**Background**

An ion implanter fires a beam of charged atoms into silicon wafers. The dose is the beam's charge divided by the implanted area. Operators need a dose processor: a rack instrument that measures the beam current, adds up the dose and ends the implant at a preset value. It serves one implanter with two end stations.

**Goals**

- Dose within 1 %, on beams from 10 nA to 10 mA at full scale.
- The operator sets the dose, reads dose or time and the area, and tunes the beam to its peak by eye.
- The implant ends if the power fails.
- A known current fed in at the front calibrates it, twice a year.
- A failed front control can be changed with the other electronics left in place.

**Constraints**

- EIA-310 rack, 2U: panel 482.6 x 88.1 mm, holes 465.1 x 76.2 mm apart for M6 or 10-32 screws, opening 450 mm. Four rack screws alone hold it. Other units sit directly above and below.
- At most 420 mm behind the rack face without plugs, and 30 mm in front of the panel.
- One person draws it out, pulling up to 150 N with each hand. At most 6 kg.
- On the bench, a hand may lean on the top's front edge with 100 N.
- Rear: three BNC jacks, an IEC C14 mains inlet and a nine-way D-sub. Front: one BNC jack.
- 115 V, 50 or 60 Hz, at most 20 W. Earth bond 0.1 ohm or less. No opening admits a 5 mm rod.
- Room at 15 to 35 °C. The front is wiped with alcohol and shows no case fixings.
- 100 units a year, at 2,500 US dollars each in parts and labour. The maker is a small instrument shop with no money for moulds or dies; wiring may take one hour a unit.

The designer's answer:

### What the beam and the rack ask for

From 10 nA to 10 mA there are seven full-scale ranges, a decade apart. An amplifier that gives 1 V at full scale needs feedback resistors from 100 ohm (10 mA x 100 ohm) to 100 megohm (10 nA x 100 megohm). One per cent of the lowest range is 100 pA, so I allow 30 pA for leakage and keep the rest for the other errors.

The mechanical cases are these:

- **Drawing out:** 150 N at each side of the panel.
- **Hanging in the rack:** 4.5 kg centred about 178 mm back gives 44 N x 178 mm = 7.8 N·m on the panel.
- **Leaning:** 100 N on the cover's front edge.

### Main choices

| Question | Chosen | Alternative | Why it loses |
|---|---|---|---|
| Tuning by eye | Moving-coil meter | Bar of lamps | 50 divisions in a 75 mm opening leave 1.5 mm a lamp |
| Case | Tray with walls, flat cover | Flat base, U-shaped cover | The walls would leave with the cover, and take the air inlet and heat path along |
| Sheet | 2 mm aluminium | 1.4 mm steel, equally stiff | Floor, cover, walls and rear weigh 4.4 kg, not 2.1; the unit passes 6 kg |
| Input amplifier | Beside the rear jacks | Behind the range switch | Cup leads would cross the whole case |
| Regulator cooling | Bent saddle to the right wall | Regulators on the wall | Their board would reach the wall and block the front panel's lowest nut there |

### Fitting under 2U

The neighbours close off top and bottom, so air must use the side and rear. The tray is 83.5 mm high, the cover 2 mm and its low screw heads 2.2 mm: 87.7 mm, against a panel of 88.1. The body is 432 mm wide, which leaves 9 mm a side in the opening.

The transformer and three of the boards stand on one floor. The mains inlet and transformer share the left rear corner. The logic board sits in the middle, the input board at the right rear and the supply board at the right front. The input board starts 172 mm from the transformer's frame, and its cup headers lie 51 mm ahead of the rear panel.

### A front without case fixings

The panel is 3 mm thick. Studs and standoffs are pressed into 27 blind holes, 2 mm deep, which leave a 1 mm skin. Handle screws enter from behind and are countersunk, because their heads reach 225.3 mm from the centre and the rack's rail starts at 225.

The handles pull 16.5 mm outboard of the chassis studs. That is 150 x 16.5 = 2.5 N·m. Across the meter window and the holes above and below it, 42 mm of the 3 mm panel is left: 39 MPa. If the one stud below the left front flange's notch took all 150 N, 9 mm from the wall, its 23 mm of flange would see 88 MPa, under half the yield. Hanging in the rack loads each ear with about 48 N at 27.5 mm; on half the panel's height, less a stud hole, that is 22 MPa.

The display board stands 12 mm behind the panel. Switch bodies are 8.9 mm deep and their pins reach 15.25 mm, so the pins pass the 1.6 mm board by 1.65 mm. Nine toggles and nine lamps solder straight in, without wires.

A 10 x 10 x 2 angle on the panel carries the cover's front edge. It stops short of the meter and leaves 87 mm of edge free. A cover strip as wide as that gap sags about 0.3 mm under 100 N.

### From current to a stopped beam

Relays select the cup and the range. The amplifier's output becomes pulses, each a fixed packet of charge. The processor counts them, weights them by range and divides by the area. A relay that must be energised permits the beam, so lost power ends the implant. These circuits aren't in the model yet; it has the bare boards and the nets of their leads.

Leakage is an estimated 11 pA, with screened relays and a guard round the input tracks. A 1 mm aluminium shield covers the input board. Its notches are open below, so it lifts off over plugged leads, and two 5 mm holes, each under a 4 mm one in the cover, reach the trimmers.

### Heat without a fan

At 15 W I leave out the fan, which would wear and cost money. Air enters through about 33 cm² of perforated screen in the right wall and leaves by 13 cm² of slots in the rear panel. The regulators give off an estimated 5 W through the saddle to the wall.

### Pieces and processes at 100 a year

With no moulds or dies, everything starts from sheet, plate or stock section.

| Piece | Material | Process | What it asks |
|---|---|---|---|
| Chassis, rear panel, heat sink, shield | 5052-H32 | Laser, bend | Inside radius of one thickness, corner reliefs |
| Cover, meter plate | 5052-H32 | Laser; paint on the cover | Flat; the cover's underside masked from paint |
| Front panel | 5052-H32 | Laser, mill, paint | Blind holes from behind only |
| Vent screen | 5052-H32 | Punch, spot weld | Webs wider than the sheet, plain ends |
| Handles | 6061-T6 | Mill, paint | One profile through the width |
| Windows | Red polycarbonate | Mill | Glue flange |
| Ledge | 6063-T6 | Saw, drill | Stock angle |
| Four boards | FR4 | Etch, drill, solder | Two copper layers |

The price aim settles the flat cover and the stock angle, which need no bending.

### Bought parts

I buy the meter calibrated with its dial, because the scale must match the movement. Transformer, filtered inlet, switches, jacks, regulators and clinch hardware are also bought. Every floor board has plugs, so wires are cut and terminated on the bench.

### Order of assembly

1. Press the inserts into the chassis and weld in the screen.
2. Build the front: handles, windows, ledge, jack, switches, meter on its plate, display board. Tighten the switch nuts last, then bolt the front to the chassis.
3. Fit boards, transformer and heat sink. Screw the regulators to the sink before soldering them; 9 mm of free lead takes up bending error.
4. Fit the rear panel, wired on the bench.
5. Lay the leads, lowest first. Lower the shield, close the cover, and calibrate.

### Check against the brief

| Target | Verdict |
|---|---|
| Dose within 1 %, 10 nA to 10 mA | To be tested; seven ranges provided |
| Setting, reading, tuning | Toggles, three windows and meter are drawn; the digit displays behind the windows have still to be added |
| Ends on power failure | Not shown until the relay is drawn into the logic board; the implanter must use its normally open contact, as the D-sub carries both. To be proved on each unit |
| Calibration from the front | Met: the current enters at the front jack; with the unit drawn out, a screwdriver reaches the trimmers through two 4 mm holes in the cover, over those in the shield. With the cover off, a hand would work beside live 115 V wiring |
| Changing a front control | Met: nine nuts free the panel, but the shield must come off to unplug the calibration lead |
| Rack fit | Met: 482.6 x 88.1, body 432. Screw heads to 12 mm clear the handles when centred; cup washers don't |
| Held by four screws | Met in the ears, at 22 MPa; the rear's droop is to be worked out, since the 88.9 mm pitch leaves 0.8 mm between panels; the pressed-in studs' hold is to be tested |
| Depth 420, front 30 | Met: 375.5 over the jacks, 25 over the handles |
| 150 N a hand | Met in panel and flanges, at 88 MPa or less; the pressed-in studs' hold is to be tested |
| 6 kg | 4.5 kg estimated; to be weighed |
| 100 N on the front edge | Met in the ledge: at its left end, 35 mm past the last stud, 100 N gives 3.5 N·m, on 33 mm³ at the stud hole about 106 MPa, against a yield of 170; its studs' hold in the panel is to be tested |
| Connectors | Met: three BNC, C14 and DE-9 at the rear, one BNC in front |
| 115 V, 20 W | 15 W estimated; to be tested |
| Earth bond | To be tested; studs and toothed washers on bare metal, but only plain screws in the cover. Painted all over, it could be made live by a loose lead, so its underside stays bare and lies on the bare chassis flanges; its own bond is to be measured too |
| 5 mm rod | Met: widest gap 4 mm |
| 15 to 35 °C | To be tested; heat sink near 60 °C estimated |
| Alcohol | To be tested: it can craze acrylic, above all at milled edges. The windows are therefore milled from red polycarbonate, which scratches more easily, and must be wiped on trial with the alcohol in use |
| No case fixings in front | Met: all 27 inserts lie under the 1 mm skin, and the handle screws enter from behind |
| 2,500 dollars | Not costed; parts and labour must be added up before release. Served by the flat cover, stock angle, bought meter and absence of moulds |
| One hour's wiring | 46 minutes estimated; to be tested |

A weak spot stays open: the four coaxial plugs are alike, and only marker sleeves keep them from being swapped. A swap would measure the wrong cup, so plugs and headers must be changed for keyed ones that fit only their own partner.

design.py (build123d, millimetres) builds the pieces and their assembly, and ends with product, the parts list, where each made piece names the folder of its shop programs. Its other words: bodies: what moves as one, the first standing still; joins: how the copies of a body hold; joints: a tree, each at 0 in the pose drawn; holds_by: the pair that keeps a setting, or hand, or load; order: each copy with the way it comes from, and how far; show: about six seconds of the product at work; part_of: the larger machine; yearly: how many are made in a year; spec: the ratings, loads, sizes and flows of such a product; harnesses: wires and cables with their ends, holds and runs, cut to length. Part 1 of 2:

FILE: design.py
"""Dose processor of an ion implanter: a 19-inch 2U beam current integrator with a preset stop."""
import math

from build123d import *


# Front panel; its back lies at y = 0, and places on it are (x, z)
PANEL_W, PANEL_H, PANEL_T = 482.6, 88.1, 3
RACK_PITCH, RACK_SLOT = (465.1, 76.2), (8, 6.6)  # EIA-310, for M6 or 10-32 screws
PRESET_X, DOSE_X, AREA_X, WINDOW_Z = -3.5, 75.5, 172.5, 59
LONG_WINDOW, SHORT_WINDOW, WINDOW_H, WINDOW_R, WINDOW_PLAY = 81, 49, 19, 1.5, 0.25
WINDOWS = [(PRESET_X, LONG_WINDOW), (DOSE_X, SHORT_WINDOW), (AREA_X, SHORT_WINDOW)]
WINDOW_RIM, WINDOW_RIM_T = (1.5, 3), 2  # glue flange
METER_X, METER_WINDOW, METER_WINDOW_Z, ZERO_HOLE = -158.5, (75, 33), 52.5, 6.6
REVERSE_AT, ZERO_AT, CLEAR_AT, CAL_AT = (METER_X, 78.5), (METER_X, 19.5), (-209.5, 35.5), (-72.5, 60)
SWITCH_Z, THROW = 27, 13
BUSH_D, BUSH_L, LEVER_PIVOT = 6.35, 8.9, 5.9  # 1/4-40 bushing
BUSH_FLAT, D_PLAY = 2.7, 0.1  # a D-hole keeps each switch and jack from turning
SWITCH_BODY, PIN_REACH = (6.9, 12.7, 8.9), 15.25  # miniature switch with board pins
SPRUNG = {"range": -81.5, **{f"digit {i + 1}": -38 + 12.7 * i for i in range(4)}, "exponent": 31, "station": AREA_X}
LATCHING = {"cup": -63.5, "readout": DOSE_X}
LEVER_REST = {"cup": -THROW, "readout": THROW}
TOGGLES = SPRUNG | LATCHING
RANGE_LAMPS = [(-107.5, 19.5 + 7.6 * i) for i in range(7)]
STATION_LAMPS = [(AREA_X + s * 15, SWITCH_Z) for s in (-1, 1)]
LAMPS = RANGE_LAMPS + STATION_LAMPS
BLIND, STUD_HEAD, POST_HEAD = 2, 4.4, 5.4  # blind holes for concealed-head M3 studs and standoffs
SET_BACK, TOP_ROW = 12, 77.5  # panel to display board and meter plate; height of the upper standoffs and studs
LEDGE_X, LEDGE_LEG, LEDGE_HOLE = (-110, 186), 10, 4.8  # an angle on the panel's back carries the cover's front edge
LEDGE_STUDS = [(-75 + 80 * i, TOP_ROW) for i in range(4)]

# Handles
HANDLE_X, HANDLE_W, HANDLE_OUT, HANDLE_R, HANDLE_BAR, GRIP_R = 221.5, 9.5, 25, 17, 6.5, 10.5
POSTS = (4.5, 55, 83.5)
GROOVE_D, GROOVE_LIFT, GROOVE_PITCH, GROOVE_FROM, GROOVE_COUNT = 1.2, 0.15, 1.7, 63.5, 15
POST_TAP, POST_DRILL = 8.2, 9.5  # M4
HANDLE_SCREWS = [(s * HANDLE_X, z) for s in (-1, 1) for z in POSTS]
SUNK_HEAD, COUNTERSINK, SUNK_HOLE = 7.5, 7.6, 4.8  # DIN 963 M4

# Chassis, rear panel and cover; all bends have an inside radius of one thickness
T = 2
BEND = 2 * T
HALF_W, DEPTH, HEIGHT = 216, 354, 83.5
TOP_FLANGE, SIDE_FLANGE, LIP, LIP_Z = 19, 17, 15, 10.5
SEAM, RELIEF = 0.3, 1.5  # the corners keep their bend reliefs open
FRONT_LIP, REAR_LIP_W, REAR_TAB, CLEAR_NOTCH = (-116, 196), 423, (69, HEIGHT - BEND - RELIEF), (27, 44)
REAR_TAB_L, REAR_SCREW_X, JACK_ROOM = 34, 187, 18  # rear tab and lip are cut away round the jacks' nuts, for a socket
SINK_NOTCH = (30, 112)
VENT_AT, VENT = (248, 42), (134, 66)
SCREEN, SCREEN_T, MESH_D, MESH_PITCH, MESH_COUNT = (170, 75), 1, 3.2, (5, 4.3), (28, 17)
FLANGE_X = 205
COVER_SCREWS = [(s * FLANGE_X, 20.5 + 156.5 * i) for s in (-1, 1) for i in range(3)]
SINK_SCREWS = [(y, z) for y in (37, 105) for z in (40.5, 70.5)]
SIDE_STUDS = [(s * FLANGE_X, z) for s in (-1, 1) for z in (14, 50, 64)]  # a nut driver passes the boards and the heat sink to each nut
LIP_STUDS = [(x, LIP_Z) for x in (-85, 45, 175)]
TAB_SCREWS = [(s * REAR_SCREW_X, sum(REAR_TAB) / 2) for s in (-1, 1)]
LIP_SCREWS = [(x, LIP_Z) for x in (-REAR_SCREW_X, -70, 70, REAR_SCREW_X)]
PANEL_STUDS, REAR_SCREWS = SIDE_STUDS + LIP_STUDS, TAB_SCREWS + LIP_SCREWS
REAR_JACKS = [(203, 22.5 + 20 * i) for i in range(3)]
REAR_FLANGE_W, EXHAUST_AT, EXHAUST_SLOT, EXHAUST_PITCH, EXHAUST_COUNT = 390, (100, 59), (28, 4), 7, 12
INLET_AT, INLET_CUT, INLET_PITCH, INLET_DEEP = (-160, 46), (28, 32), 40, 48  # IEC 60320 C14
INLET_PINS, TAB_L = {"L": (-7, -3), "N": (7, -3), "PE": (0, -7)}, 7  # tabs 4.8 x 0.8
DSUB_AT, DSUB_CUT, DSUB_PITCH, DSUB_BACK = (-86, 40), (20.5, 11.4), 25, (18, 10, 10)  # DE-9 for ribbon cable, mounted from behind, in line with its header
EARTH_AT, FLOOR_EARTH_AT, BOND_AT = (-115, 60), (-110, 305), (-115, 36)  # the inlet's earth has a stud of its own; two more bond the floor to the rear panel
EARTH_WASHER_T, RING_T = 0.5, 0.8  # a ring terminal lies between washer and nut
INLET_SCREWS = [(INLET_AT[0] + s * INLET_PITCH / 2, INLET_AT[1]) for s in (-1, 1)]
DSUB_SCREWS = [(DSUB_AT[0] + s * DSUB_PITCH / 2, DSUB_AT[1]) for s in (-1, 1)]
CLEAR_M3, CLEAR_M4, SHANK_M3, SHANK_M4 = 3.4, 4.5, 4.2, 5.4  # clearance holes; holes of clinch nuts and standoffs
LOOSE_M3 = 4  # M3 holes whose place depends on a bend
BNC_THREAD, BNC_FLAT, JACK_PIN = 9.5, 4, 15  # 3/8-32 with a flat, in a 9.7 D-hole
JACK_WASHER_T, TAG_T, TAG_REACH, TAG_H, PANEL_WASHER_T = 0.5, 0.4, 9.5, 6, 0.4  # lock washers, and the braids' solder tags

# Meter, bought closed with its dial; places are measured from the pointer's pivot
PIVOT_Z, SWING, POINTER_L = 26, 96, 39.5
OVERTRAVEL = 3  # from each end of the scale to the pointer's stop
CASE, CASE_Y, CASE_WALL, CASE_PLAY = (79, 57), 17.5, 1.2, 0.4
METER_FRAME = [size - 2 * CASE_PLAY for size in METER_WINDOW]
BARREL_D, BARREL_Y, BARREL_L, METER_STUD_X = 40, 9, 18, 28
METER_TAB_PITCH, METER_TAB_L = 20, 7  # tabs 2.8 x 0.8
DIAL, DIAL_Y, DIAL_T, DIAL_BACK, DIAL_NOTCH = (75, 43), 22.5, 1, 5, 11
DIAL_POSTS = [(s * 20, 5) for s in (-1, 1)]
SCALE_R, SCALE_CENTRE, SCALE_HALF, SCALE_GAP = 88, Vector(0, -59), 18, 0.8
TICK_SHORT, TICK_LONG, TICK_W, TICK_DEEP = 2.8, 4.5, 0.3, 0.3
PLATE, PLATE_Z = (79, 76), 42.5
PLATE_POSTS = [(METER_X + s * 31, z) for s in (-1, 1) for z in (9, 76)]
CLEAR_BUSH, BUTTON_TRAVEL, CLEAR_LUG_PITCH, CLEAR_LUG_REACH = 4.8, 1, 5, 12  # 10-48 bushing and two solder lugs

# Boards: corner, size, and the places of holes and connectors from that corner
BOARD_T, BOARD_Z, BOARD_HOLE = 1.6, 10, 3.2
SUPPLY_AT, SUPPLY_SIZE = (58, 26), (100, 90)
SUPPLY_HOLES = [(x, y) for x in (6, 88) for y in (6, 84)]
SUPPLY_PORTS = {"ac": (8, 42), "logic": (24, 82), "amplifier": (46, 82)}
LOGIC_AT, LOGIC_SIZE = (-112, 158), (130, 140)
LOGIC_HOLES = [(x, y) for x in (6, 124) for y in (6, 134)]
LOGIC_PORTS = {"power": (106, 8), "display": (28, 9), "input": (122, 32), "control": (26, 131)}
INPUT_AT, INPUT_SIZE = (45, 175), (130, 135)
INPUT_HOLES = [(x, y) for x in (6, 124) for y in (6, 129)]
INPUT_PORTS = {"logic": (28, 9), "power": (62, 8), "meter": (82, 8), "calibration": (121, 48), "station 1": (108, 128), "station 2": (95, 128), "centre": (82, 128)}
TRIMMERS, TRIMMER_HOLE, COVER_HOLE = {"meter": (87, 21), "span": (30, 29)}, 5, 4  # their screws, under holes in the shield and the cover
DISPLAY_AT, DISPLAY_SIZE = (-113, 15.5), (309, 66)  # it ends short of the right top flange
DISPLAY_POSTS = [(x, z) for x in (-95, -50.5, 55, 124, 192) for z in (20, TOP_ROW) if (x, z) != (192, 20)] + [(192, 37)]  # in the panel's x and z
DISPLAY_PORTS = {"logic": (-20, 41), "buttons": (-106, 75)}
CAL_PASSAGE, PIN_PITCH, PIN_HOLE, LEAD_PITCH, LAMP_HOLE, TO220_HOLE = 17, 4.7, 1.85, 2.54, 0.9, 1.2
FLOOR_POSTS = [(at[0] + x, at[1] + y) for at, holes in ((SUPPLY_AT, SUPPLY_HOLES), (LOGIC_AT, LOGIC_HOLES), (INPUT_AT, INPUT_HOLES)) for x, y in holes]

# Heat sink, shield and transformer
SINK_Y, SINK_L, SINK_X, SINK_TOP, SINK_FEET = sum(SINK_NOTCH) / 2, 80, 154, HEIGHT - 0.8, (33, 15)
REGULATOR_TYPES = {30: "LM317P", 12: "L7812", 5: "L7805"}  # by their volts
REGULATOR_BACK, REGULATOR_TAB, REGULATOR_LEADS, REGULATOR_LIFT = 3.1, 2.7, 13, 9  # TO-220F, insulated; it stands high, so its leads can give
REGULATOR_HOLE = REGULATOR_LIFT + 12.5
REGULATORS = [(SINK_X - REGULATOR_BACK, SINK_Y + 24 * i) for i in (-1, 0, 1)]
REGULATOR_Z = BOARD_Z + BOARD_T + REGULATOR_HOLE
SHIELD_AT = (INPUT_AT[0] + INPUT_SIZE[0] / 2, INPUT_AT[1] + INPUT_SIZE[1] / 2)
SHIELD, SHIELD_H, SHIELD_T, SHIELD_SEAM, SHIELD_FOOT, SHIELD_PITCH = (140, 145), 44, 1, 0.3, 12, (153, 110)
SHIELD_STUDS = [(SHIELD_AT[0] + s * SHIELD_PITCH[0] / 2, SHIELD_AT[1] + r * SHIELD_PITCH[1] / 2) for s in (-1, 1) for r in (-1, 1)]
SHIELD_HOLES = [(x - INPUT_SIZE[0] / 2, y - INPUT_SIZE[1] / 2) for x, y in TRIMMERS.values()]
TRANSFORMER_AT, TRANSFORMER_PITCH, WINDING, LEADS_Z = (-160, 235), (56, 44), (43, 50), 20
TRANSFORMER_STUDS = [(TRANSFORMER_AT[0] + s * TRANSFORMER_PITCH[0] / 2, TRANSFORMER_AT[1] + r * TRANSFORMER_PITCH[1] / 2) for s in (-1, 1) for r in (-1, 1)]

# Wiring
SUPPLY, LOGIC, INPUT = [{name: Vector(at) + Vector(port) for name, port in ports.items()} for at, ports in ((SUPPLY_AT, SUPPLY_PORTS), (LOGIC_AT, LOGIC_PORTS), (INPUT_AT, INPUT_PORTS))]
DISPLAY_BUS = "+5V +5V GND GND SCK MOSI MISO DIGITS KEYS LAMPS STATION1 STATION2 CLEAR REVERSE"  # the three ribbons' nets, from pin 1
COILS = [f"COIL{i}" for i in range(1, 13)]
INPUT_BUS = " ".join(["PULSE", "RETURN", "+12V", "+12V", *COILS])
CONTROL_BUS = "START+ START- DOUBLE+ DOUBLE- SIDE+ SIDE- BEAM_NO BEAM_C BEAM_NC"
IDC_LIFT = 12  # a plugged ribbon lies so far over its board
CUPS, COAX_D, JACKET_END = ("station 1", "station 2", "centre"), 2.5, 7  # the jacket ends so far past its last tie
COAX_PORTS = ("calibration", *CUPS)
SMB_H, SMB_PITCH, SMB_HOLES = 7.6, 5.08, (1.2, 1.7)  # the input board's coaxial headers; holes for the pin and the four legs
LEAD_NOTCH, RIBBON_NOTCH, CUP_NOTCH, NOTCH_R = (10, 38), (27, 27), (35, 32), 4  # open below, so the shield goes on and off over the plugged leads
NOTCHES = {size: [(INPUT[name].X - SHIELD_AT[0], side) for name in ports] for size, side, ports in (
    (LEAD_NOTCH, -1, ["power", "meter", "calibration"]), (RIBBON_NOTCH, -1, ["logic"]), (CUP_NOTCH, 1, [CUPS[1]]))}
EDGING_WALL, EDGING_GRIP = 1, 2  # the grommet strip that lines the notches
AC_LANE, COAX_LANE, METER_LANE = SUPPLY["ac"].Y, 127, 143  # along the floor; the transformer's leads run far from those of calibration jack and meter
CABLE_CLIP, COAX_CLIP, CLIP_Z = (5, 19), (COAX_D, 12.7), 4.5  # bore and base
RIBBON_CLIP_AT, RIBBON_SLOT, RIBBON_Z = (LOGIC["display"].X, 100), (19, 1.2), 2.1
MOUNT, MOUNT_H = 12.7, 3.2  # cable tie mount

X, Y, Z = Vector(1, 0, 0), Vector(0, 1, 0), Vector(0, 0, 1)
UP, DOWN = (Align.CENTER, Align.CENTER, Align.MIN), (Align.CENTER, Align.CENTER, Align.MAX)
FLIP = Rot(180, 0, 0)


def front(at=(0, 0), y=0):
    """A place at (x, z) and depth y, facing the operator."""
    return Pos(at[0], y, at[1]) * Rot(90, 0, 0)


def back(at, y):
    return Pos(at[0], y, at[1]) * Rot(-90, 0, 0)


def right(at, x):
    """A place at (y, z), facing the right wall."""
    return Pos(x, *at) * Rot(0, 90, 0)


def floor(x, y, heading=0):
    """A place on the chassis floor."""
    return Pos(x, y, T) * Rot(0, 0, heading)


def fold(root, out, up, width, height, t=T):
    """A square bend and its leg: it leaves the sheet's outer face at root along out, and rises along up."""
    with BuildPart() as p:
        with BuildSketch(Plane(root, out, out.cross(up))):
            with BuildLine():
                Polyline((2 * t, 2 * t), (2 * t, height), (t, height), (t, 2 * t))
                RadiusArc((t, 2 * t), (0, t), t)
                Line((0, t), (0, 0))
                RadiusArc((0, 0), (2 * t, 2 * t), -2 * t)
            make_face()
        extrude(amount=width / 2, both=True)
    return p.part


def turned(*profile):
    """A solid of revolution about z, from (radius, z) corners."""
    with BuildPart() as p:
        with BuildSketch(Plane.XZ):
            Polygon(*profile, align=None)
        revolve(axis=Axis.Z)
    return p.part


def d_section(d, flat, play=0):
    """A bushing with a flat, or its hole."""
    with BuildSketch() as s:
        Circle(d / 2 + play)
        split(bisect_by=Plane.YZ.offset(flat + play), keep=Keep.BOTTOM)
    return s.sketch


# Made pieces

def make_front_panel():
    with BuildPart() as p:
        with BuildSketch():
            with Locations((0, PANEL_H / 2)):
                RectangleRounded(PANEL_W, PANEL_H, 0.5)
                with GridLocations(*RACK_PITCH, 2, 2):
                    SlotOverall(*RACK_SLOT, mode=Mode.SUBTRACT)
            for x, width in WINDOWS:
                with Locations((x, WINDOW_Z)):
                    RectangleRounded(width, WINDOW_H, WINDOW_R, mode=Mode.SUBTRACT)
            with Locations((METER_X, METER_WINDOW_Z)):
                RectangleRounded(*METER_WINDOW, 0.5, mode=Mode.SUBTRACT)
            with Locations(CAL_AT):
                add(d_section(BNC_THREAD, BNC_FLAT, D_PLAY), mode=Mode.SUBTRACT)
            with Locations(Location(REVERSE_AT, 90), *[Location((x, SWITCH_Z), 90 * (name == "station")) for name, x in TOGGLES.items()]):
                add(d_section(BUSH_D, BUSH_FLAT, D_PLAY), mode=Mode.SUBTRACT)
            for d, places in ((ZERO_HOLE, [ZERO_AT]), (5.5, LAMPS), (4.2, [CLEAR_AT])):
                with Locations(*places):
                    Circle(d / 2, mode=Mode.SUBTRACT)
        extrude(amount=PANEL_T)
        with Locations(*[Pos(at) * FLIP for at in HANDLE_SCREWS]):
            CounterSinkHole(CLEAR_M4 / 2, COUNTERSINK / 2, counter_sink_angle=90)
        for d, places in ((STUD_HEAD, PANEL_STUDS + LEDGE_STUDS), (POST_HEAD, DISPLAY_POSTS + PLATE_POSTS)):
            with Locations(*places):
                Cylinder(d / 2, BLIND, align=UP, mode=Mode.SUBTRACT)
    return p.part


def ledge_holes():
    """Holes for its own studs, and for the display board's standoffs to pass."""
    return (CLEAR_M3, LEDGE_STUDS), (LEDGE_HOLE, [(x, z) for x, z in DISPLAY_POSTS if z == TOP_ROW and x < LEDGE_X[1]])


def make_ledge():
    """A length of stock angle; the origin lies on its heel, and its legs run along y (back) and -z."""
    with BuildPart() as p:
        with BuildSketch(Plane.YZ.offset(LEDGE_X[0])):
            Polygon((0, 0), (0, -LEDGE_LEG), (T, -LEDGE_LEG), (T, -T), (LEDGE_LEG, -T), (LEDGE_LEG, 0), align=None)
        extrude(amount=LEDGE_X[1] - LEDGE_X[0])
        for d, places in ledge_holes():
            with Locations(*[front((x, z - HEIGHT)) for x, z in places]):
                Hole(d / 2, T)
    return p.part


def handle_outline():
    """x runs up the panel and y out from it."""
    low, high = POSTS[0] - HANDLE_BAR / 2, POSTS[-1] + HANDLE_BAR / 2
    with BuildSketch() as s:
        with Locations((low, 0)):
            Rectangle(high - low, HANDLE_OUT, align=Align.MIN)
        fillet(s.vertices().group_by(Axis.Y)[-1], HANDLE_R)
        for a, b in zip(POSTS, POSTS[1:]):
            with Locations(((a + b) / 2, 0)):
                RectangleRounded(b - a - HANDLE_BAR, 2 * (HANDLE_OUT - HANDLE_BAR), GRIP_R, mode=Mode.SUBTRACT)
    return s.sketch


def grooves():
    """The thumb grooves run up the bar and round its top corner."""
    corner, r = POSTS[-1] + HANDLE_BAR / 2 - HANDLE_R, HANDLE_R + GROOVE_LIFT
    runs = [GROOVE_FROM + GROOVE_PITCH * i - corner for i in range(GROOVE_COUNT)]
    return [(corner + min(s, 0) + r * math.sin(max(s, 0) / r), HANDLE_OUT - HANDLE_R + r * math.cos(max(s, 0) / r)) for s in runs]


def make_handle():
    with BuildPart() as p:
        with BuildSketch():
            add(handle_outline())
            with Locations(*grooves()):
                Circle(GROOVE_D / 2, mode=Mode.SUBTRACT)
        extrude(amount=HANDLE_W / 2, both=True)
        with Locations(*[back((x, 0), 0) for x in POSTS]):
            add(turned((0, 0), (2, 0), (2, POST_TAP), (1.65, POST_TAP), (1.65, POST_DRILL), (0, POST_DRILL + 1)), mode=Mode.SUBTRACT)
    return p.part


def make_window(width):
    with BuildPart() as p:
        with BuildSketch():
            RectangleRounded(width + 2 * WINDOW_RIM[0], WINDOW_H + 2 * WINDOW_RIM[1], WINDOW_R)
        extrude(amount=-WINDOW_RIM_T)
        with BuildSketch():
            RectangleRounded(width - 2 * WINDOW_PLAY, WINDOW_H - 2 * WINDOW_PLAY, WINDOW_R)
        extrude(amount=PANEL_T)
    return p.part


def make_long_window():
    return make_window(LONG_WINDOW)


def make_short_window():
    return make_window(SHORT_WINDOW)


def make_meter_plate():
    with BuildPart() as p:
        with BuildSketch():
            with Locations((0, PLATE_Z - PIVOT_Z)):
                RectangleRounded(*PLATE, 2)
            with Locations((-METER_X, -PIVOT_Z)):
                with Locations((CLEAR_AT[0] - 3.8, CLEAR_AT[1])):
                    RectangleRounded(20, 12, 2, align=(Align.MIN, Align.CENTER))
                with Locations((REVERSE_AT[0], REVERSE_AT[1] + 5)):
                    RectangleRounded(20, 22, 2, mode=Mode.SUBTRACT)
                with Locations(CLEAR_AT):
                    Circle(CLEAR_BUSH / 2 + 0.1, mode=Mode.SUBTRACT)
                with Locations(*PLATE_POSTS):
                    Circle(CLEAR_M3 / 2, mode=Mode.SUBTRACT)
            with Locations((0, BARREL_Y)):
                Circle(BARREL_D / 2 + 0.5, mode=Mode.SUBTRACT)
                with GridLocations(2 * METER_STUD_X, 0, 2, 1):
                    Circle(CLEAR_M3 / 2, mode=Mode.SUBTRACT)
        extrude(amount=T)
    return p.part


def top_spans(side):
    """The right top flange is notched for the heat sink."""
    return [(SEAM, SINK_NOTCH[0]), (SINK_NOTCH[1], DEPTH - SEAM)] if side > 0 else [(SEAM, DEPTH - SEAM)]


def front_spans(side):
    """The left front flange is notched for the Clear button."""
    return [(BEND, CLEAR_NOTCH[0]), (CLEAR_NOTCH[1], REAR_TAB[1])] if side < 0 else [(BEND, REAR_TAB[1])]


def make_chassis():
    with BuildPart() as p:
        with Locations((0, DEPTH / 2)):
            Box(2 * (HALF_W - BEND), DEPTH - 2 * BEND, T, align=UP)
        add(fold((sum(FRONT_LIP) / 2, BEND, 0), -Y, Z, FRONT_LIP[1] - FRONT_LIP[0], LIP))
        add(fold((0, DEPTH - BEND, 0), Y, Z, REAR_LIP_W, LIP))
        for s in (-1, 1):
            add(fold((s * (HALF_W - BEND), DEPTH / 2, 0), X * s, Z, DEPTH - 2 * BEND, HEIGHT - BEND))
            with Locations((s * (HALF_W - T / 2), DEPTH - BEND, BEND)):
                Box(T, BEND - SEAM, REAR_TAB[0] - RELIEF - BEND, align=(Align.CENTER, Align.MIN, Align.MIN))
            for a, b in top_spans(s):
                add(fold((s * HALF_W, (a + b) / 2, HEIGHT - BEND), Z, X * -s, b - a, TOP_FLANGE))
            for a, b in front_spans(s):
                add(fold((s * HALF_W, BEND, (a + b) / 2), -Y, X * -s, b - a, SIDE_FLANGE))
            add(fold((s * HALF_W, DEPTH - BEND, sum(REAR_TAB) / 2), Y, X * -s, REAR_TAB[1] - REAR_TAB[0], REAR_TAB_L))
        with BuildSketch(Plane.YZ.offset(HALF_W)):
            with Locations(VENT_AT):
                RectangleRounded(*VENT, 0.5)
        extrude(amount=-T, mode=Mode.SUBTRACT)
        with Locations(*[right(at, HALF_W) for at in SINK_SCREWS]):
            CounterSinkHole(SUNK_HOLE / 2, COUNTERSINK / 2, T, 90)
        for d, places in ((SHANK_M3, FLOOR_POSTS), (3, SHIELD_STUDS), (4, [*TRANSFORMER_STUDS, FLOOR_EARTH_AT]), (SHANK_M4, [(*at, HEIGHT) for at in COVER_SCREWS]),
                          (LOOSE_M3, [front(at) for at in PANEL_STUDS]), (SHANK_M3, [back(at, DEPTH) for at in REAR_SCREWS]), (JACK_ROOM, [back(at, DEPTH) for at in REAR_JACKS])):
            with Locations(*places):
                Hole(d / 2, T)
    return p.part


def make_vent_screen():
    """The first hole lies on the window's front edge; every second row is shifted half a pitch."""
    holes = [((i + j % 2 / 2) * MESH_PITCH[0] - VENT[0] / 2, (j - MESH_COUNT[1] // 2) * MESH_PITCH[1]) for i in range(MESH_COUNT[0]) for j in range(MESH_COUNT[1])]
    with BuildPart() as p:
        extrude(Face(Wire.make_rect(*SCREEN), [Wire.make_circle(MESH_D / 2, Plane((*at, 0))) for at in holes]), SCREEN_T, Z)
    return p.part


def rear_outline():
    """The rear panel without its top flange."""
    with BuildSketch() as s:
        RectangleRounded(2 * HALF_W, HEIGHT, 1, align=(Align.CENTER, Align.MIN))
        with Locations((0, HEIGHT)):
            Rectangle(REAR_FLANGE_W, 2 * BEND, mode=Mode.SUBTRACT)
            with GridLocations(REAR_FLANGE_W + T, 0, 2, 1):
                SlotCenterToCenter(2 * BEND + T, T, rotation=90, mode=Mode.SUBTRACT)
        with Locations(*REAR_JACKS):
            add(d_section(BNC_THREAD, BNC_FLAT, D_PLAY), mode=Mode.SUBTRACT)
        with Locations(EXHAUST_AT), GridLocations(EXHAUST_PITCH, 0, EXHAUST_COUNT, 1):
            SlotOverall(*EXHAUST_SLOT, rotation=90, mode=Mode.SUBTRACT)
        for at, size in ((INLET_AT, INLET_CUT), (DSUB_AT, DSUB_CUT)):
            with Locations(at):
                RectangleRounded(*size, 2, mode=Mode.SUBTRACT)
        with Locations(DSUB_AT):
            SlotCenterToCenter(DSUB_PITCH, 3.1, mode=Mode.SUBTRACT)
        for d, places in ((LOOSE_M3, REAR_SCREWS), (SHANK_M3, INLET_SCREWS), (4, [EARTH_AT, BOND_AT])):
            with Locations(*places):
                Circle(d / 2, mode=Mode.SUBTRACT)
    return s.sketch


def make_rear_panel():
    with BuildPart() as p:
        extrude(rear_outline(), T)
        add(fold((0, HEIGHT - BEND, 0), Y, Z, REAR_FLANGE_W, LIP))
    return p.part


def make_cover():
    with BuildPart() as p:
        with BuildSketch():
            RectangleRounded(2 * HALF_W, DEPTH, 1, align=(Align.CENTER, Align.MIN))
            with Locations(*COVER_SCREWS):
                Circle(CLEAR_M4 / 2 + 0.25, mode=Mode.SUBTRACT)
            with Locations(*[(INPUT_AT[0] + x, INPUT_AT[1] + y) for x, y in TRIMMERS.values()]):
                Circle(COVER_HOLE / 2, mode=Mode.SUBTRACT)
        extrude(amount=T)
    return p.part


def make_heat_sink():
    """A saddle: the short leg lies on the right wall, the long one carries the regulators."""
    wall = HALF_W - T
    with BuildPart() as p:
        with Locations(((wall + SINK_X) / 2, 0, SINK_TOP)):
            Box(wall - SINK_X - 2 * BEND, SINK_L, T, align=DOWN)
        add(fold((wall - BEND, 0, SINK_TOP), X, -Z, SINK_L, SINK_TOP - SINK_FEET[0]))
        add(fold((SINK_X + BEND, 0, SINK_TOP), -X, -Z, SINK_L, SINK_TOP - SINK_FEET[1]))
        with Locations(*[right((y - SINK_Y, z), wall) for y, z in SINK_SCREWS]):
            Hole(SHANK_M4 / 2, T)
        with Locations(*[right((y - SINK_Y, REGULATOR_Z), SINK_X) for _, y in REGULATORS]):
            Hole(SHANK_M3 / 2, T)
    return p.part


def notch(size, more=0):
    """An arch that stands on y = 0."""
    with BuildSketch() as s:
        Rectangle(size[0] + 2 * more, size[1] + more, align=(Align.CENTER, Align.MIN))
        fillet(s.vertices().group_by(Axis.Y)[-1], NOTCH_R + more)
    return s.sketch


def notch_places(size):
    """The feet of the notches of one size, in the middle of the shield's skirts."""
    return [front((x, 0), side * (SHIELD[1] - SHIELD_T) / 2) for x, side in NOTCHES[size]]


def make_shield():
    (w, d), t = SHIELD, SHIELD_T
    with BuildPart() as p:
        with Locations((0, 0, SHIELD_H)):
            Box(w - 4 * t, d - 4 * t, t, align=DOWN)
        for s in (-1, 1):
            add(fold((s * (w / 2 - 2 * t), 0, SHIELD_H), X * s, -Z, d - 5 * t, SHIELD_H - 2 * t, t))
            add(fold((s * (w / 2 - t), 0, 2 * t), -Z, X * s, d - 5 * t, SHIELD_FOOT + t, t))
            add(fold((0, s * (d / 2 - 2 * t), SHIELD_H), Y * s, -Z, w - 5 * t, SHIELD_H - SHIELD_SEAM, t))
        with GridLocations(*SHIELD_PITCH, 2, 2):
            Hole(LOOSE_M3 / 2, t)
        with Locations(*[(*at, SHIELD_H) for at in SHIELD_HOLES]):
            Hole(TRIMMER_HOLE / 2, t)
        for size in NOTCHES:
            with BuildSketch(*notch_places(size)):
                add(notch(size))
            extrude(amount=t, both=True, mode=Mode.SUBTRACT)
    return p.part


def board(size, *holes, corner=(0, 0)):
    with BuildPart() as p:
        with BuildSketch():
            with Locations(corner):
                Rectangle(*size, align=Align.MIN)
            for d, places in holes:
                with Locations(*places):
                    Circle(d / 2, mode=Mode.SUBTRACT)
        extrude(amount=BOARD_T)
    return p.part


def toggle_pins(name):
    """The station toggle is thrown sideways, the others up and down."""
    return [(TOGGLES[name] + i * PIN_PITCH, SWITCH_Z) if name == "station" else (TOGGLES[name], SWITCH_Z + i * PIN_PITCH) for i in (-1, 0, 1)]


def make_supply_board():
    leads = [(x - SUPPLY_AT[0], y - SUPPLY_AT[1] + i * LEAD_PITCH) for x, y in REGULATORS for i in (-1, 0, 1)]
    return board(SUPPLY_SIZE, (BOARD_HOLE, SUPPLY_HOLES), (TO220_HOLE, leads))


def make_logic_board():
    return board(LOGIC_SIZE, (BOARD_HOLE, LOGIC_HOLES))


def make_input_board():
    pins = [INPUT_PORTS[name] for name in COAX_PORTS]
    legs = [(x + s * SMB_PITCH / 2, y + r * SMB_PITCH / 2) for x, y in pins for s in (-1, 1) for r in (-1, 1)]
    return board(INPUT_SIZE, (BOARD_HOLE, INPUT_HOLES), *zip(SMB_HOLES, (pins, legs)))


def make_display_board():
    pins = [at for name in TOGGLES for at in toggle_pins(name)]
    leads = [(x + s * LEAD_PITCH / 2, z) for x, z in LAMPS for s in (-1, 1)]
    return board(DISPLAY_SIZE, (BOARD_HOLE, DISPLAY_POSTS), (CAL_PASSAGE, [CAL_AT]), (PIN_HOLE, pins), (LAMP_HOLE, leads), corner=DISPLAY_AT)


# Bought units; z = 0 is the face on which they are mounted

def make_meter():
    """Base and movement, with the dial posts and the pointer's two stops."""
    with BuildPart() as p:
        with Locations((0, CASE_Y, -SET_BACK)):
            Box(CASE[0] - 2 * CASE_WALL - 1.2, CASE[1] - 2 * CASE_WALL - 0.2, 1.5, align=UP)
            with Locations((0, 0, 1.5)):
                Box(CASE[0] - 2 * CASE_WALL - 0.2, CASE[1] - 2 * CASE_WALL - 0.2, 2.5, align=UP)
        with Locations((0, BARREL_Y, -SET_BACK)):
            Cylinder(BARREL_D / 2, BARREL_L, align=DOWN)
            with GridLocations(2 * METER_STUD_X, 0, 2, 1):
                Cylinder(1.5, 8, align=DOWN)
            with GridLocations(METER_TAB_PITCH, 0, 2, 1):
                Box(2.8, 0.8, BARREL_L + METER_TAB_L, align=DOWN)
        with Locations((0, 0, -DIAL_BACK)):
            Cylinder(6, 4, align=DOWN)
            Cylinder(0.55, 4, align=DOWN, mode=Mode.SUBTRACT)
            with Locations(*DIAL_POSTS):
                Cylinder(2.5, 4, align=DOWN)
            with Locations(*[Rot(0, 0, s * (SWING / 2 + OVERTRAVEL)) * Pos(-s * 0.7, 9) for s in (-1, 1)]):
                Cylinder(0.5, 6)
    return p.part


def scales():
    """The ticks of the 0-10 scale, outside its arc, and of the 0-3 scale, inside; each lies on the pointer's line.

    The meter's maker calibrates the dial to the movement. That turns 2.2 degrees a division at mid-scale, where its field is strongest,
    and 1.5 at the ends, so equal steps of current lie evenly along the flat arc."""
    outer, inner = [], []
    for ticks, count, drop, way in ((outer, 50, 0, 1), (inner, 15, SCALE_GAP, -1)):
        for i in range(count + 1):
            foot = SCALE_CENTRE + Vector(0, SCALE_R).rotate(Axis.Z, SCALE_HALF * (1 - 2 * i / count))
            ray = foot.normalized()
            along = SCALE_CENTRE.dot(ray)
            foot = ray * (along + math.sqrt(along ** 2 - SCALE_CENTRE.length ** 2 + (SCALE_R - drop) ** 2))
            ticks.append((foot, foot + ray * (way * (TICK_SHORT if i % 5 else TICK_LONG))))
    return outer, inner


def make_dial():
    with BuildPart() as p:
        with BuildSketch():
            with Locations((0, DIAL_Y)):
                RectangleRounded(*DIAL, 1)
            Circle(DIAL_NOTCH, mode=Mode.SUBTRACT)
        extrude(amount=DIAL_T)
        with BuildSketch(Plane.XY.offset(DIAL_T)):
            for ticks in scales():
                SlotArc(Edge.make_three_point_arc(ticks[0][0], ticks[len(ticks) // 2][0], ticks[-1][0]), TICK_W)
                for a, b in ticks:
                    with Locations((a + b) / 2):
                        Rectangle((b - a).length, TICK_W, rotation=math.degrees(math.atan2(a.Y, a.X)))
        extrude(amount=-TICK_DEEP, mode=Mode.SUBTRACT)
    return p.part


def make_pointer():
    with BuildPart() as p:
        Cylinder(0.5, 6, align=DOWN)
        Cylinder(2, 0.4, align=UP)
        Box(0.4, POINTER_L, 0.4, align=(Align.CENTER, Align.MIN, Align.MIN))
    return p.part


def make_meter_front():
    """It snaps over the base; its frame and the zero screw stand in the panel."""
    with BuildPart() as p:
        with Locations((0, CASE_Y, -CASE_PLAY)):
            Box(*CASE, SET_BACK - CASE_PLAY, align=DOWN)
            with Locations((0, 0, -CASE_WALL)):
                Box(CASE[0] - 2 * CASE_WALL, CASE[1] - 2 * CASE_WALL, SET_BACK, align=DOWN, mode=Mode.SUBTRACT)
        with BuildSketch(Plane.XZ.offset(-CASE_Y)):
            inner = CASE[0] / 2 - CASE_WALL
            Polygon((inner, -SET_BACK), (inner, 1.5 - SET_BACK), (inner - 0.4, 1.5 - SET_BACK), align=None)
            mirror(about=Plane.YZ)
        extrude(amount=5, both=True)
        with BuildSketch(Plane.XY.offset(PANEL_T)):
            with Locations((0, METER_WINDOW_Z - PIVOT_Z)):
                RectangleRounded(*METER_FRAME, 0.5)
            with Locations((0, ZERO_AT[1] - PIVOT_Z)):
                Circle(2.9)
        extrude(amount=-PANEL_T - CASE_PLAY)
        with Locations((0, METER_WINDOW_Z - PIVOT_Z)):
            Box(*[size - 2 * CASE_WALL for size in METER_FRAME], 2 * PANEL_T, mode=Mode.SUBTRACT)
        with Locations((0, ZERO_AT[1] - PIVOT_Z, PANEL_T)):
            Box(6, 0.8, 2, rotation=(0, 0, 45), mode=Mode.SUBTRACT)
    return p.part


def make_meter_glass():
    with BuildPart() as p:
        Box(*[size - 2 * CASE_WALL for size in METER_FRAME], 1, align=UP)
    return p.part


def make_switch():
    """A miniature switch; the mouth of its bushing stops the lever."""
    throw = math.radians(THROW)
    bore = (BUSH_L - LEVER_PIVOT) * math.tan(throw) + 1.35 / math.cos(throw)
    with BuildPart() as p:
        Box(*SWITCH_BODY, align=DOWN)
        with GridLocations(0, PIN_PITCH, 1, 3):
            Box(1.27, 0.76, PIN_REACH, align=DOWN)
        add(turned((0, 0), (BUSH_D / 2, 0), (BUSH_D / 2, BUSH_L - 0.3), (BUSH_D / 2 - 0.3, BUSH_L), (bore, BUSH_L), (bore, 2), (0, 2)))
        with Locations((BUSH_FLAT, 0)):
            Box(1, BUSH_D, BUSH_L, align=(Align.MIN, Align.CENTER, Align.MIN), mode=Mode.SUBTRACT)
    return p.part


def make_lever():
    with BuildPart() as p:
        with BuildSketch(Plane.XY.offset(4.5)):
            Circle(1.35)
        with BuildSketch(Plane.XY.offset(11)):
            SlotOverall(4.8, 2)
        loft()
        with BuildSketch(Plane.XY.offset(11)):
            SlotOverall(4.8, 2)
        extrude(amount=4)
        fillet(p.edges().group_by(Axis.Z)[-1], 0.4)
        Cylinder(1.35, 4.5, align=UP)
        Sphere(2.04)
    return p.part


def make_plunger():
    return turned((0, 0), (2.04, 0), (2.04, BUSH_L - 3), (1.5, BUSH_L - 3), (1.5, BUSH_L + 1), (1.1, BUSH_L + 1.4), (0, BUSH_L + 1.4))


def make_dress_nut():
    return turned((BUSH_D / 2, 0), (5, 0), (5, 1.2), (4, 2.6), (BUSH_D / 2, 2.6))


def make_clear_switch():
    with BuildPart() as p:
        Box(5.2, 8.2, 9, align=DOWN)
        with GridLocations(0, CLEAR_LUG_PITCH, 1, 2):
            Box(1.2, 0.6, CLEAR_LUG_REACH, align=DOWN)
        Cylinder(CLEAR_BUSH / 2, 5.5, align=UP)
        Cylinder(1.3, 5.5, align=UP, mode=Mode.SUBTRACT)
    return p.part


def make_clear_button():
    top = SET_BACK + T + PANEL_T - 0.5 - BUTTON_TRAVEL
    return turned((0, 0), (1.25, 0), (1.25, 7), (1.6, 7), (1.6, top), (0, top))


def make_lamp():
    """A 5 mm LED on its spacer; z = 0 is the board."""
    seat = SET_BACK + PANEL_T - 8.6
    with BuildPart() as p:
        with Locations((0, 0, seat)):
            Cylinder(2.5, 8.6, align=UP)
            fillet(p.edges().sort_by(Axis.Z)[-1], 2.4)
            Cylinder(2.9, 1, align=UP)
        Cylinder(2.4, seat, align=UP)
        with GridLocations(LEAD_PITCH, 0, 2, 1):
            Box(0.5, 0.5, 3, align=DOWN)
    return p.part


def bnc(length):
    """A BNC jack (IEC 61169-8) without its flange: barrel 9.6, bore 8.35, two bayonet pins."""
    with BuildPart() as p:
        add(turned((0, 0), (4.8, 0), (4.8, length - 0.4), (4.5, length), (4.18, length), (4.18, length - 8.4), (2.35, length - 8.4),
                   (2.35, length - 3.2), (1.05, length - 3.2), (1.05, length - 3.4), (0.65, length - 3.4), (0.65, length - 8), (0, length - 8)))
        with Locations(*[right((0, length - 4.1), s * 4.95) for s in (-1, 1)]):
            Cylinder(1, 1.1)
        extrude(d_section(BNC_THREAD, BNC_FLAT), -9)
        Cylinder(1, JACK_PIN, align=DOWN)
    return p.part


def make_front_jack():
    with BuildPart() as p:
        with BuildSketch() as s:
            RegularPolygon(7, 6, major_radius=False, rotation=30)
            fillet(s.vertices(), 3)
        extrude(amount=2)
        Cylinder(5.6, 3.2, align=UP)
        add(bnc(14))
    return p.part


def make_rear_jack():
    rings = [(r, 6 + 0.8 * i + dz) for i in range(4) for r, dz in ((5, 0), (5.4, 0.4))]
    with BuildPart() as p:
        add(turned((0, 0), (6.3, 0), (6.3, 5.5), *rings, (4.8, 9.2), (0, 9.2)))
        add(bnc(19.5))
    return p.part


def make_coax_header():  # SMB (IEC 61169-10): post 3.7
    with BuildPart() as p:
        Box(7, 7, 2, align=UP)
        Cylinder(1.85, SMB_H, align=UP)
        Cylinder(0.48, 3, align=DOWN)
        with GridLocations(SMB_PITCH, SMB_PITCH, 2, 2):
            Box(1, 1, 3, align=DOWN)
    return p.part


def make_regulator():  # TO-220F
    with BuildPart() as p:
        for thick, high in ((4.6, 9), (REGULATOR_TAB, 15.9)):
            with Locations((REGULATOR_BACK, 0, REGULATOR_LIFT)):
                Box(thick, 10, high, align=(Align.MAX, Align.CENTER, Align.MIN))
        with Locations(right((0, REGULATOR_HOLE), 0)):
            Hole(1.6)
        with Locations((0, 0, REGULATOR_LIFT)), GridLocations(0, LEAD_PITCH, 1, 3):
            Box(0.5, 0.9, REGULATOR_LEADS, align=DOWN)
    return p.part


def make_transformer():  # EI 66
    with BuildPart() as p:
        Box(66, 56, 1.5, align=UP)
        with GridLocations(*TRANSFORMER_PITCH, 2, 2):
            Hole(2.4)
        Box(66, 28, 57, align=UP)
        with BuildSketch(Plane.XY.offset(13)):
            RectangleRounded(*WINDING, 6)
        extrude(amount=32)
    return p.part


def make_inlet():  # IEC 60320 C14 with fuse drawer and filter
    with BuildPart() as p:
        with BuildSketch():
            RectangleRounded(48, 36, 4)
            with GridLocations(INLET_PITCH, 0, 2, 1):
                Circle(CLEAR_M3 / 2, mode=Mode.SUBTRACT)
        extrude(amount=2.5)
        with BuildSketch():
            RectangleRounded(INLET_CUT[0] - 0.6, INLET_CUT[1] - 0.6, 2)
        extrude(amount=-INLET_DEEP)
        with BuildSketch(Plane.XY.offset(2.5)):
            Polygon((-12.2, 3), (-12.2, -8.5), (-7.5, -13.3), (7.5, -13.3), (12.2, -8.5), (12.2, 3), align=None)
        extrude(amount=-17, mode=Mode.SUBTRACT)
        with Locations((0, 9.5, 2.5)):
            Box(23, 8, 1)
        with Locations(*INLET_PINS.values()):
            with Locations((0, 0, -1)):
                Box(2, 4, 15, align=DOWN)
            with Locations((0, 0, -INLET_DEEP)):
                Box(0.8, 4.8, TAB_L, align=DOWN)
    return p.part


def cable_clip(bore, base):
    """Its hoop springs open at the top; the lead runs along x."""
    with BuildPart() as p:
        Box(base, base, 1.5, align=UP)
        with BuildSketch(Plane.YZ):
            Rectangle(3, CLIP_Z, align=(Align.CENTER, Align.MIN))
            with Locations((0, CLIP_Z)):
                Circle(bore / 2 + 1.2)
                Circle(bore / 2, mode=Mode.SUBTRACT)
                Rectangle(0.6 * bore, 2 * bore, align=(Align.CENTER, Align.MIN), mode=Mode.SUBTRACT)
        extrude(amount=3, both=True)
    return p.part


def make_ribbon_clip():
    """Its latching bar shuts on the ribbon, which runs along y."""
    with BuildPart() as p:
        Box(RIBBON_SLOT[0] + 6, 16, RIBBON_Z - RIBBON_SLOT[1] / 2, align=UP)
        Box(RIBBON_SLOT[0] + 6, 6, 2 * RIBBON_Z, align=UP)
        with Locations((0, 0, RIBBON_Z)):
            Box(RIBBON_SLOT[0], 6, RIBBON_SLOT[1], mode=Mode.SUBTRACT)
    return p.part


def make_tie_mount():
    """The bundle lies on it along x, and a 2.5 mm tie passes under its bridge."""
    with BuildPart() as p:
        Box(MOUNT, MOUNT, 1, align=UP)
        Box(6, 4, MOUNT_H, align=UP)
        with Locations((0, 0, 1)):
            Box(3, 4, 1.3, align=UP, mode=Mode.SUBTRACT)
    return p.part


def make_dsub():  # DE-9
    with BuildPart() as p:
        Box(31, 12.5, 4, align=DOWN)
        Box(*DSUB_BACK, align=DOWN)
        with GridLocations(DSUB_PITCH, 0, 2, 1):
            Hole(1.42)
        with BuildSketch() as s:
            Trapezoid(17, 8, 80)
            fillet(s.vertices(), 2)
        extrude(amount=6)
        with Locations(*[(1.37 * i, 1.42 if i % 2 else -1.42, 6) for i in range(-4, 5)]):
            Hole(0.55, 4)
    return p.part


def make_jack_screw():  # 4-40
    with BuildPart() as p:
        add(nut(2.84, 4.75, 4))
        Cylinder(2, 0.5, align=UP)
        Cylinder(1.42, 6, align=DOWN)
    return p.part


def edging(size):
    """A length of grommet strip, pushed over the cut edge of a notch."""
    with BuildPart() as p:
        extrude(notch(size, EDGING_GRIP) - notch(size, -EDGING_WALL), SHIELD_T / 2 + EDGING_WALL, both=True)
        extrude(notch(size, EDGING_GRIP) - notch(size), SHIELD_T / 2, both=True, mode=Mode.SUBTRACT)
        split(bisect_by=Plane.XZ.offset(-SHIELD_SEAM), keep=Keep.BOTTOM)
    return p.part


def toothed_washer(bore, outside, thick, inside=False):
    with BuildPart() as p:
        Cylinder(outside / 2, thick, align=UP)
        Hole(bore / 2)
        with PolarLocations((bore if inside else outside) / 2, 8):
            Box(0.4 * (outside - bore), 1.2, 2, mode=Mode.SUBTRACT)
    return p.part


def make_solder_tag():
    """It lies under a jack's nut; the coaxial lead's braid is soldered in its upright eye."""
    with BuildPart() as p:
        with BuildSketch():
            Circle(6.5)
            Rectangle(TAG_REACH, 4, align=(Align.MAX, Align.CENTER))
            Circle(BNC_THREAD / 2 + D_PLAY, mode=Mode.SUBTRACT)
        extrude(amount=TAG_T)
        with BuildSketch(Plane.YZ.offset(-TAG_REACH)):
            Rectangle(4, TAG_H, align=(Align.CENTER, Align.MIN))
            with Locations((0, TAG_H - 2)):
                Circle(1, mode=Mode.SUBTRACT)
        extrude(amount=-TAG_T)
    return p.part


def pan_screw(length):
    d, head, high = 3, 5.6, 2.4
    with BuildPart() as p:
        Cylinder(head / 2, high, align=UP)
        fillet(p.edges().sort_by(Axis.Z)[-1], high * 0.55)
        Cylinder(d / 2, length, align=DOWN)
        with Locations((0, 0, high)), PolarLocations(0, 2, angular_range=180):
            Box(d, d / 5, high, mode=Mode.SUBTRACT)
    return p.part


def make_cover_screw():
    with BuildPart() as p:
        Cylinder(3.8, 2.2, align=UP)
        fillet(p.edges().sort_by(Axis.Z)[-1], 1.8)
        Cylinder(2, 8, align=DOWN)
        with BuildSketch(Plane.XY.offset(2.2)):
            RegularPolygon(1.25, 6, major_radius=False)
        extrude(amount=-1.3, mode=Mode.SUBTRACT)
    return p.part


def sunk_screw(length):
    with BuildPart() as p:
        add(turned((0, 0), (SUNK_HEAD / 2, 0), (2, 2 - SUNK_HEAD / 2), (2, -length), (0, -length)))
        Box(SUNK_HEAD, 1.2, 2, mode=Mode.SUBTRACT)
    return p.part

def nut(d, flats, high):
    with BuildPart() as p:
        with BuildSketch():
            RegularPolygon(flats / 2, 6, major_radius=False)
            Circle(d / 2, mode=Mode.SUBTRACT)
        extrude(amount=high)
    return p.part


def clinch_nut(d):
    shank, body, high = {3: (SHANK_M3, 6.3, 1.5), 4: (SHANK_M4, 7.9, 2)}[d]
    return turned((d / 2, -0.9), (shank / 2, -0.9), (shank / 2, 0), (body / 2, 0), (body / 2, high), (d / 2, high))


def standoff(length):
    return turned((1.5, 0), (SHANK_M3 / 2, 0), (SHANK_M3 / 2, length), (1.5, length))


def stud(d, length):
    return turned((0, 0), (d / 2, 0), (d / 2, length - 0.4), (d / 2 - 0.4, length), (0, length))


def make_panel_stud():
    return turned((0, -BLIND), (STUD_HEAD / 2, -BLIND), (STUD_HEAD / 2, 0), (1.5, 0), (1.5, 6), (0, 6))


def make_panel_standoff():
    return turned((0, -BLIND), (POST_HEAD / 2, -BLIND), (POST_HEAD / 2, 0), (SHANK_M3 / 2, 0), (SHANK_M3 / 2, SET_BACK), (1.5, SET_BACK), (1.5, 6), (0, 6))


def toggle_at(name):
    return front((TOGGLES[name], SWITCH_Z)) * Rot(0, 0, 90 * (name == "station"))


def lever_at(name):
    return toggle_at(name) * Pos(0, 0, LEVER_PIVOT) * Rot(LEVER_REST.get(name, 0), 0, 0)


PIVOT = (METER_X, PIVOT_Z)
BOARD_TOP, REAR, PLATE_BACK, DISPLAY_BACK = BOARD_Z + BOARD_T, DEPTH + T, SET_BACK + T, SET_BACK + BOARD_T
EARTHS = [front(EARTH_AT, DEPTH), floor(*FLOOR_EARTH_AT), front(BOND_AT, DEPTH)]
JACK_BACKS = [back(CAL_AT, 0) * Rot(0, 0, 180), *[front(at, DEPTH) for at in REAR_JACKS]]  # each solder tag points toward its lead

# Clips and tie mounts; a lead runs along the x of its place
CABLE_CLIPS = [floor(TRANSFORMER_AT[0], 170, -90), *[floor(-105 + 60 * i, AC_LANE) for i in range(3)]]
COAX_CLIPS = [*[floor(135 - 65 * i, COAX_LANE) for i in range(3)], floor(-28, 97, 90)]
METER_TIES = {f"tie {i + 1}": floor(-120 + 74 * i, METER_LANE) for i in range(4)}
FLOOR_TIES, WALL_TIES = METER_TIES | {"dc": floor(25, SUPPLY["logic"].Y)}, {"mains": right((273, 34), T - HALF_W)}
PLATE_TIES = {"reverse": back((-136, 62), PLATE_BACK), "clear": back((-189, 52), PLATE_BACK) * Rot(0, 0, 90)}
REAR_TIES = {cup: front((174, z), DEPTH) for cup, (_, z) in zip(CUPS, REAR_JACKS)}
BOARD_TIES = {"calibration": back((-55, CAL_AT[1]), DISPLAY_BACK)}
TIES = FLOOR_TIES | WALL_TIES | PLATE_TIES | REAR_TIES | BOARD_TIES

if __name__ == "__main__":
    handle, short_window, switch, lever, dress_nut, lamp = make_handle(), make_short_window(), make_switch(), make_lever(), make_dress_nut(), make_lamp()
    regulator, rear_jack, jack_screw, coax_header = make_regulator(), make_rear_jack(), make_jack_screw(), make_coax_header()
    m3x6, m3x8, m4x8, sunk_8, sunk_10 = pan_screw(6), pan_screw(8), make_cover_screw(), sunk_screw(8), sunk_screw(10)
    nut_m3, nut_m4, jack_nut, clinch_m3, clinch_m4 = nut(3, 5.5, 2.4), nut(4, 7, 3.2), nut(BNC_THREAD, 12.7, 2.4), clinch_nut(3), clinch_nut(4)
    stud_m3, stud_m4, panel_stud, panel_post, floor_post = stud(3, 8), stud(4, 10), make_panel_stud(), make_panel_standoff(), standoff(BOARD_Z)
    toothed, panel_washer, jack_washer = toothed_washer(4.3, 8, EARTH_WASHER_T), toothed_washer(3.2, 6, PANEL_WASHER_T), toothed_washer(9.8, 12.8, JACK_WASHER_T, inside=True)
    tag, clip, coax_clip, mount, grommet = make_solder_tag(), cable_clip(*CABLE_CLIP), cable_clip(*COAX_CLIP), make_tie_mount(), edging(LEAD_NOTCH)
    assembly = Compound(children=[
        Location() * make_chassis(),  # Chassis-1
        Plane.YZ.offset(HALF_W - T - SCREEN_T).location * Pos(VENT_AT) * make_vent_screen(),  # Vent screen-1
        front() * make_front_panel(),  # Front panel-1
        front(y=REAR) * make_rear_panel(),  # Rear panel-1
        Pos(0, 0, HEIGHT) * make_cover(),  # Cover-1
        *[Plane((s * HANDLE_X, -PANEL_T, 0), Z, X).location * handle for s in (-1, 1)],  # Handle
        *[back(at, 0) * sunk_10 for at in HANDLE_SCREWS],  # Handle screw
        front((PRESET_X, WINDOW_Z)) * make_long_window(),  # Long window-1
        *[front((x, WINDOW_Z)) * short_window for x in (DOSE_X, AREA_X)],  # Short window
        Pos(0, 0, HEIGHT) * make_ledge(),  # Ledge-1
        *[back(at, 0) * panel_stud for at in PANEL_STUDS + LEDGE_STUDS],  # Panel stud
        *[back(at, T) * panel_washer for at in PANEL_STUDS + LEDGE_STUDS],  # Panel washer
        *[back(at, T + PANEL_WASHER_T) * nut_m3 for at in PANEL_STUDS + LEDGE_STUDS],  # Panel nut
        *[back(at, 0) * panel_post for at in DISPLAY_POSTS + PLATE_POSTS],  # Panel standoff
        front(PIVOT) * make_meter(),  # Meter-1
        front(PIVOT, DIAL_BACK - 2) * Rot(0, 0, SWING / 2) * make_pointer(),  # Pointer-1
        front(PIVOT, DIAL_BACK) * make_dial(),  # Dial-1
        front(PIVOT) * make_meter_front(),  # Meter front-1
        front((METER_X, METER_WINDOW_Z), -1.5) * make_meter_glass(),  # Meter glass-1
        front(PIVOT, PLATE_BACK) * make_meter_plate(),  # Meter plate-1
        *[back((METER_X + s * METER_STUD_X, PIVOT_Z + BARREL_Y), PLATE_BACK) * nut_m3 for s in (-1, 1)],  # Meter nut
        *[back(at, PLATE_BACK) * m3x6 for at in PLATE_POSTS],  # Plate screw
        front(CLEAR_AT, PLATE_BACK) * make_clear_switch(),  # Clear switch-1
        front(CLEAR_AT, PLATE_BACK - BUTTON_TRAVEL) * make_clear_button(),  # Clear button-1
        front(CLEAR_AT, SET_BACK) * Rot(0, 0, 30) * nut(CLEAR_BUSH, 6.35, 1.6),  # Clear nut-1
        front(REVERSE_AT) * Rot(0, 0, 90) * switch,  # Reverse switch-1
        front(REVERSE_AT, -2 - BUTTON_TRAVEL) * make_plunger(),  # Reverse button-1
        *[toggle_at(name) * switch for name in SPRUNG],  # Sprung toggle
        *[lever_at(name) * lever for name in SPRUNG],  # Sprung lever
        *[toggle_at(name) * switch for name in LATCHING],  # Latching toggle
        *[lever_at(name) * lever for name in LATCHING],  # Latching lever
        *[front(at, -PANEL_T) * dress_nut for at in [*[(x, SWITCH_Z) for x in TOGGLES.values()], REVERSE_AT]],  # Dress nut
        front(CAL_AT, -PANEL_T) * make_front_jack(),  # Calibration jack-1
        *[back(at, REAR) * rear_jack for at in REAR_JACKS],  # Cup jack
        *[place * jack_washer for place in JACK_BACKS],  # Jack washer
        *[place * Pos(0, 0, JACK_WASHER_T) * tag for place in JACK_BACKS],  # Solder tag
        *[place * Pos(0, 0, JACK_WASHER_T + TAG_T) * jack_nut for place in JACK_BACKS],  # Jack nut
        front(y=DISPLAY_BACK) * make_display_board(),  # Display board-1
        *[front(at, SET_BACK) * lamp for at in RANGE_LAMPS],  # Range lamp
        *[front(at, SET_BACK) * lamp for at in STATION_LAMPS],  # Station lamp
        *[back(at, DISPLAY_BACK) * m3x6 for at in DISPLAY_POSTS],  # Display screw
        *[Pos(at) * floor_post for at in FLOOR_POSTS],  # Floor standoff
        Pos(*SUPPLY_AT, BOARD_Z) * make_supply_board(),  # Supply board-1
        Pos(*LOGIC_AT, BOARD_Z) * make_logic_board(),  # Logic board-1
        Pos(*INPUT_AT, BOARD_Z) * make_input_board(),  # Input board-1
        *[Pos(INPUT[name] + Z * BOARD_TOP) * coax_header for name in COAX_PORTS],  # Coax header
        *[Pos(*at, BOARD_TOP) * m3x6 for at in FLOOR_POSTS],  # Board screw
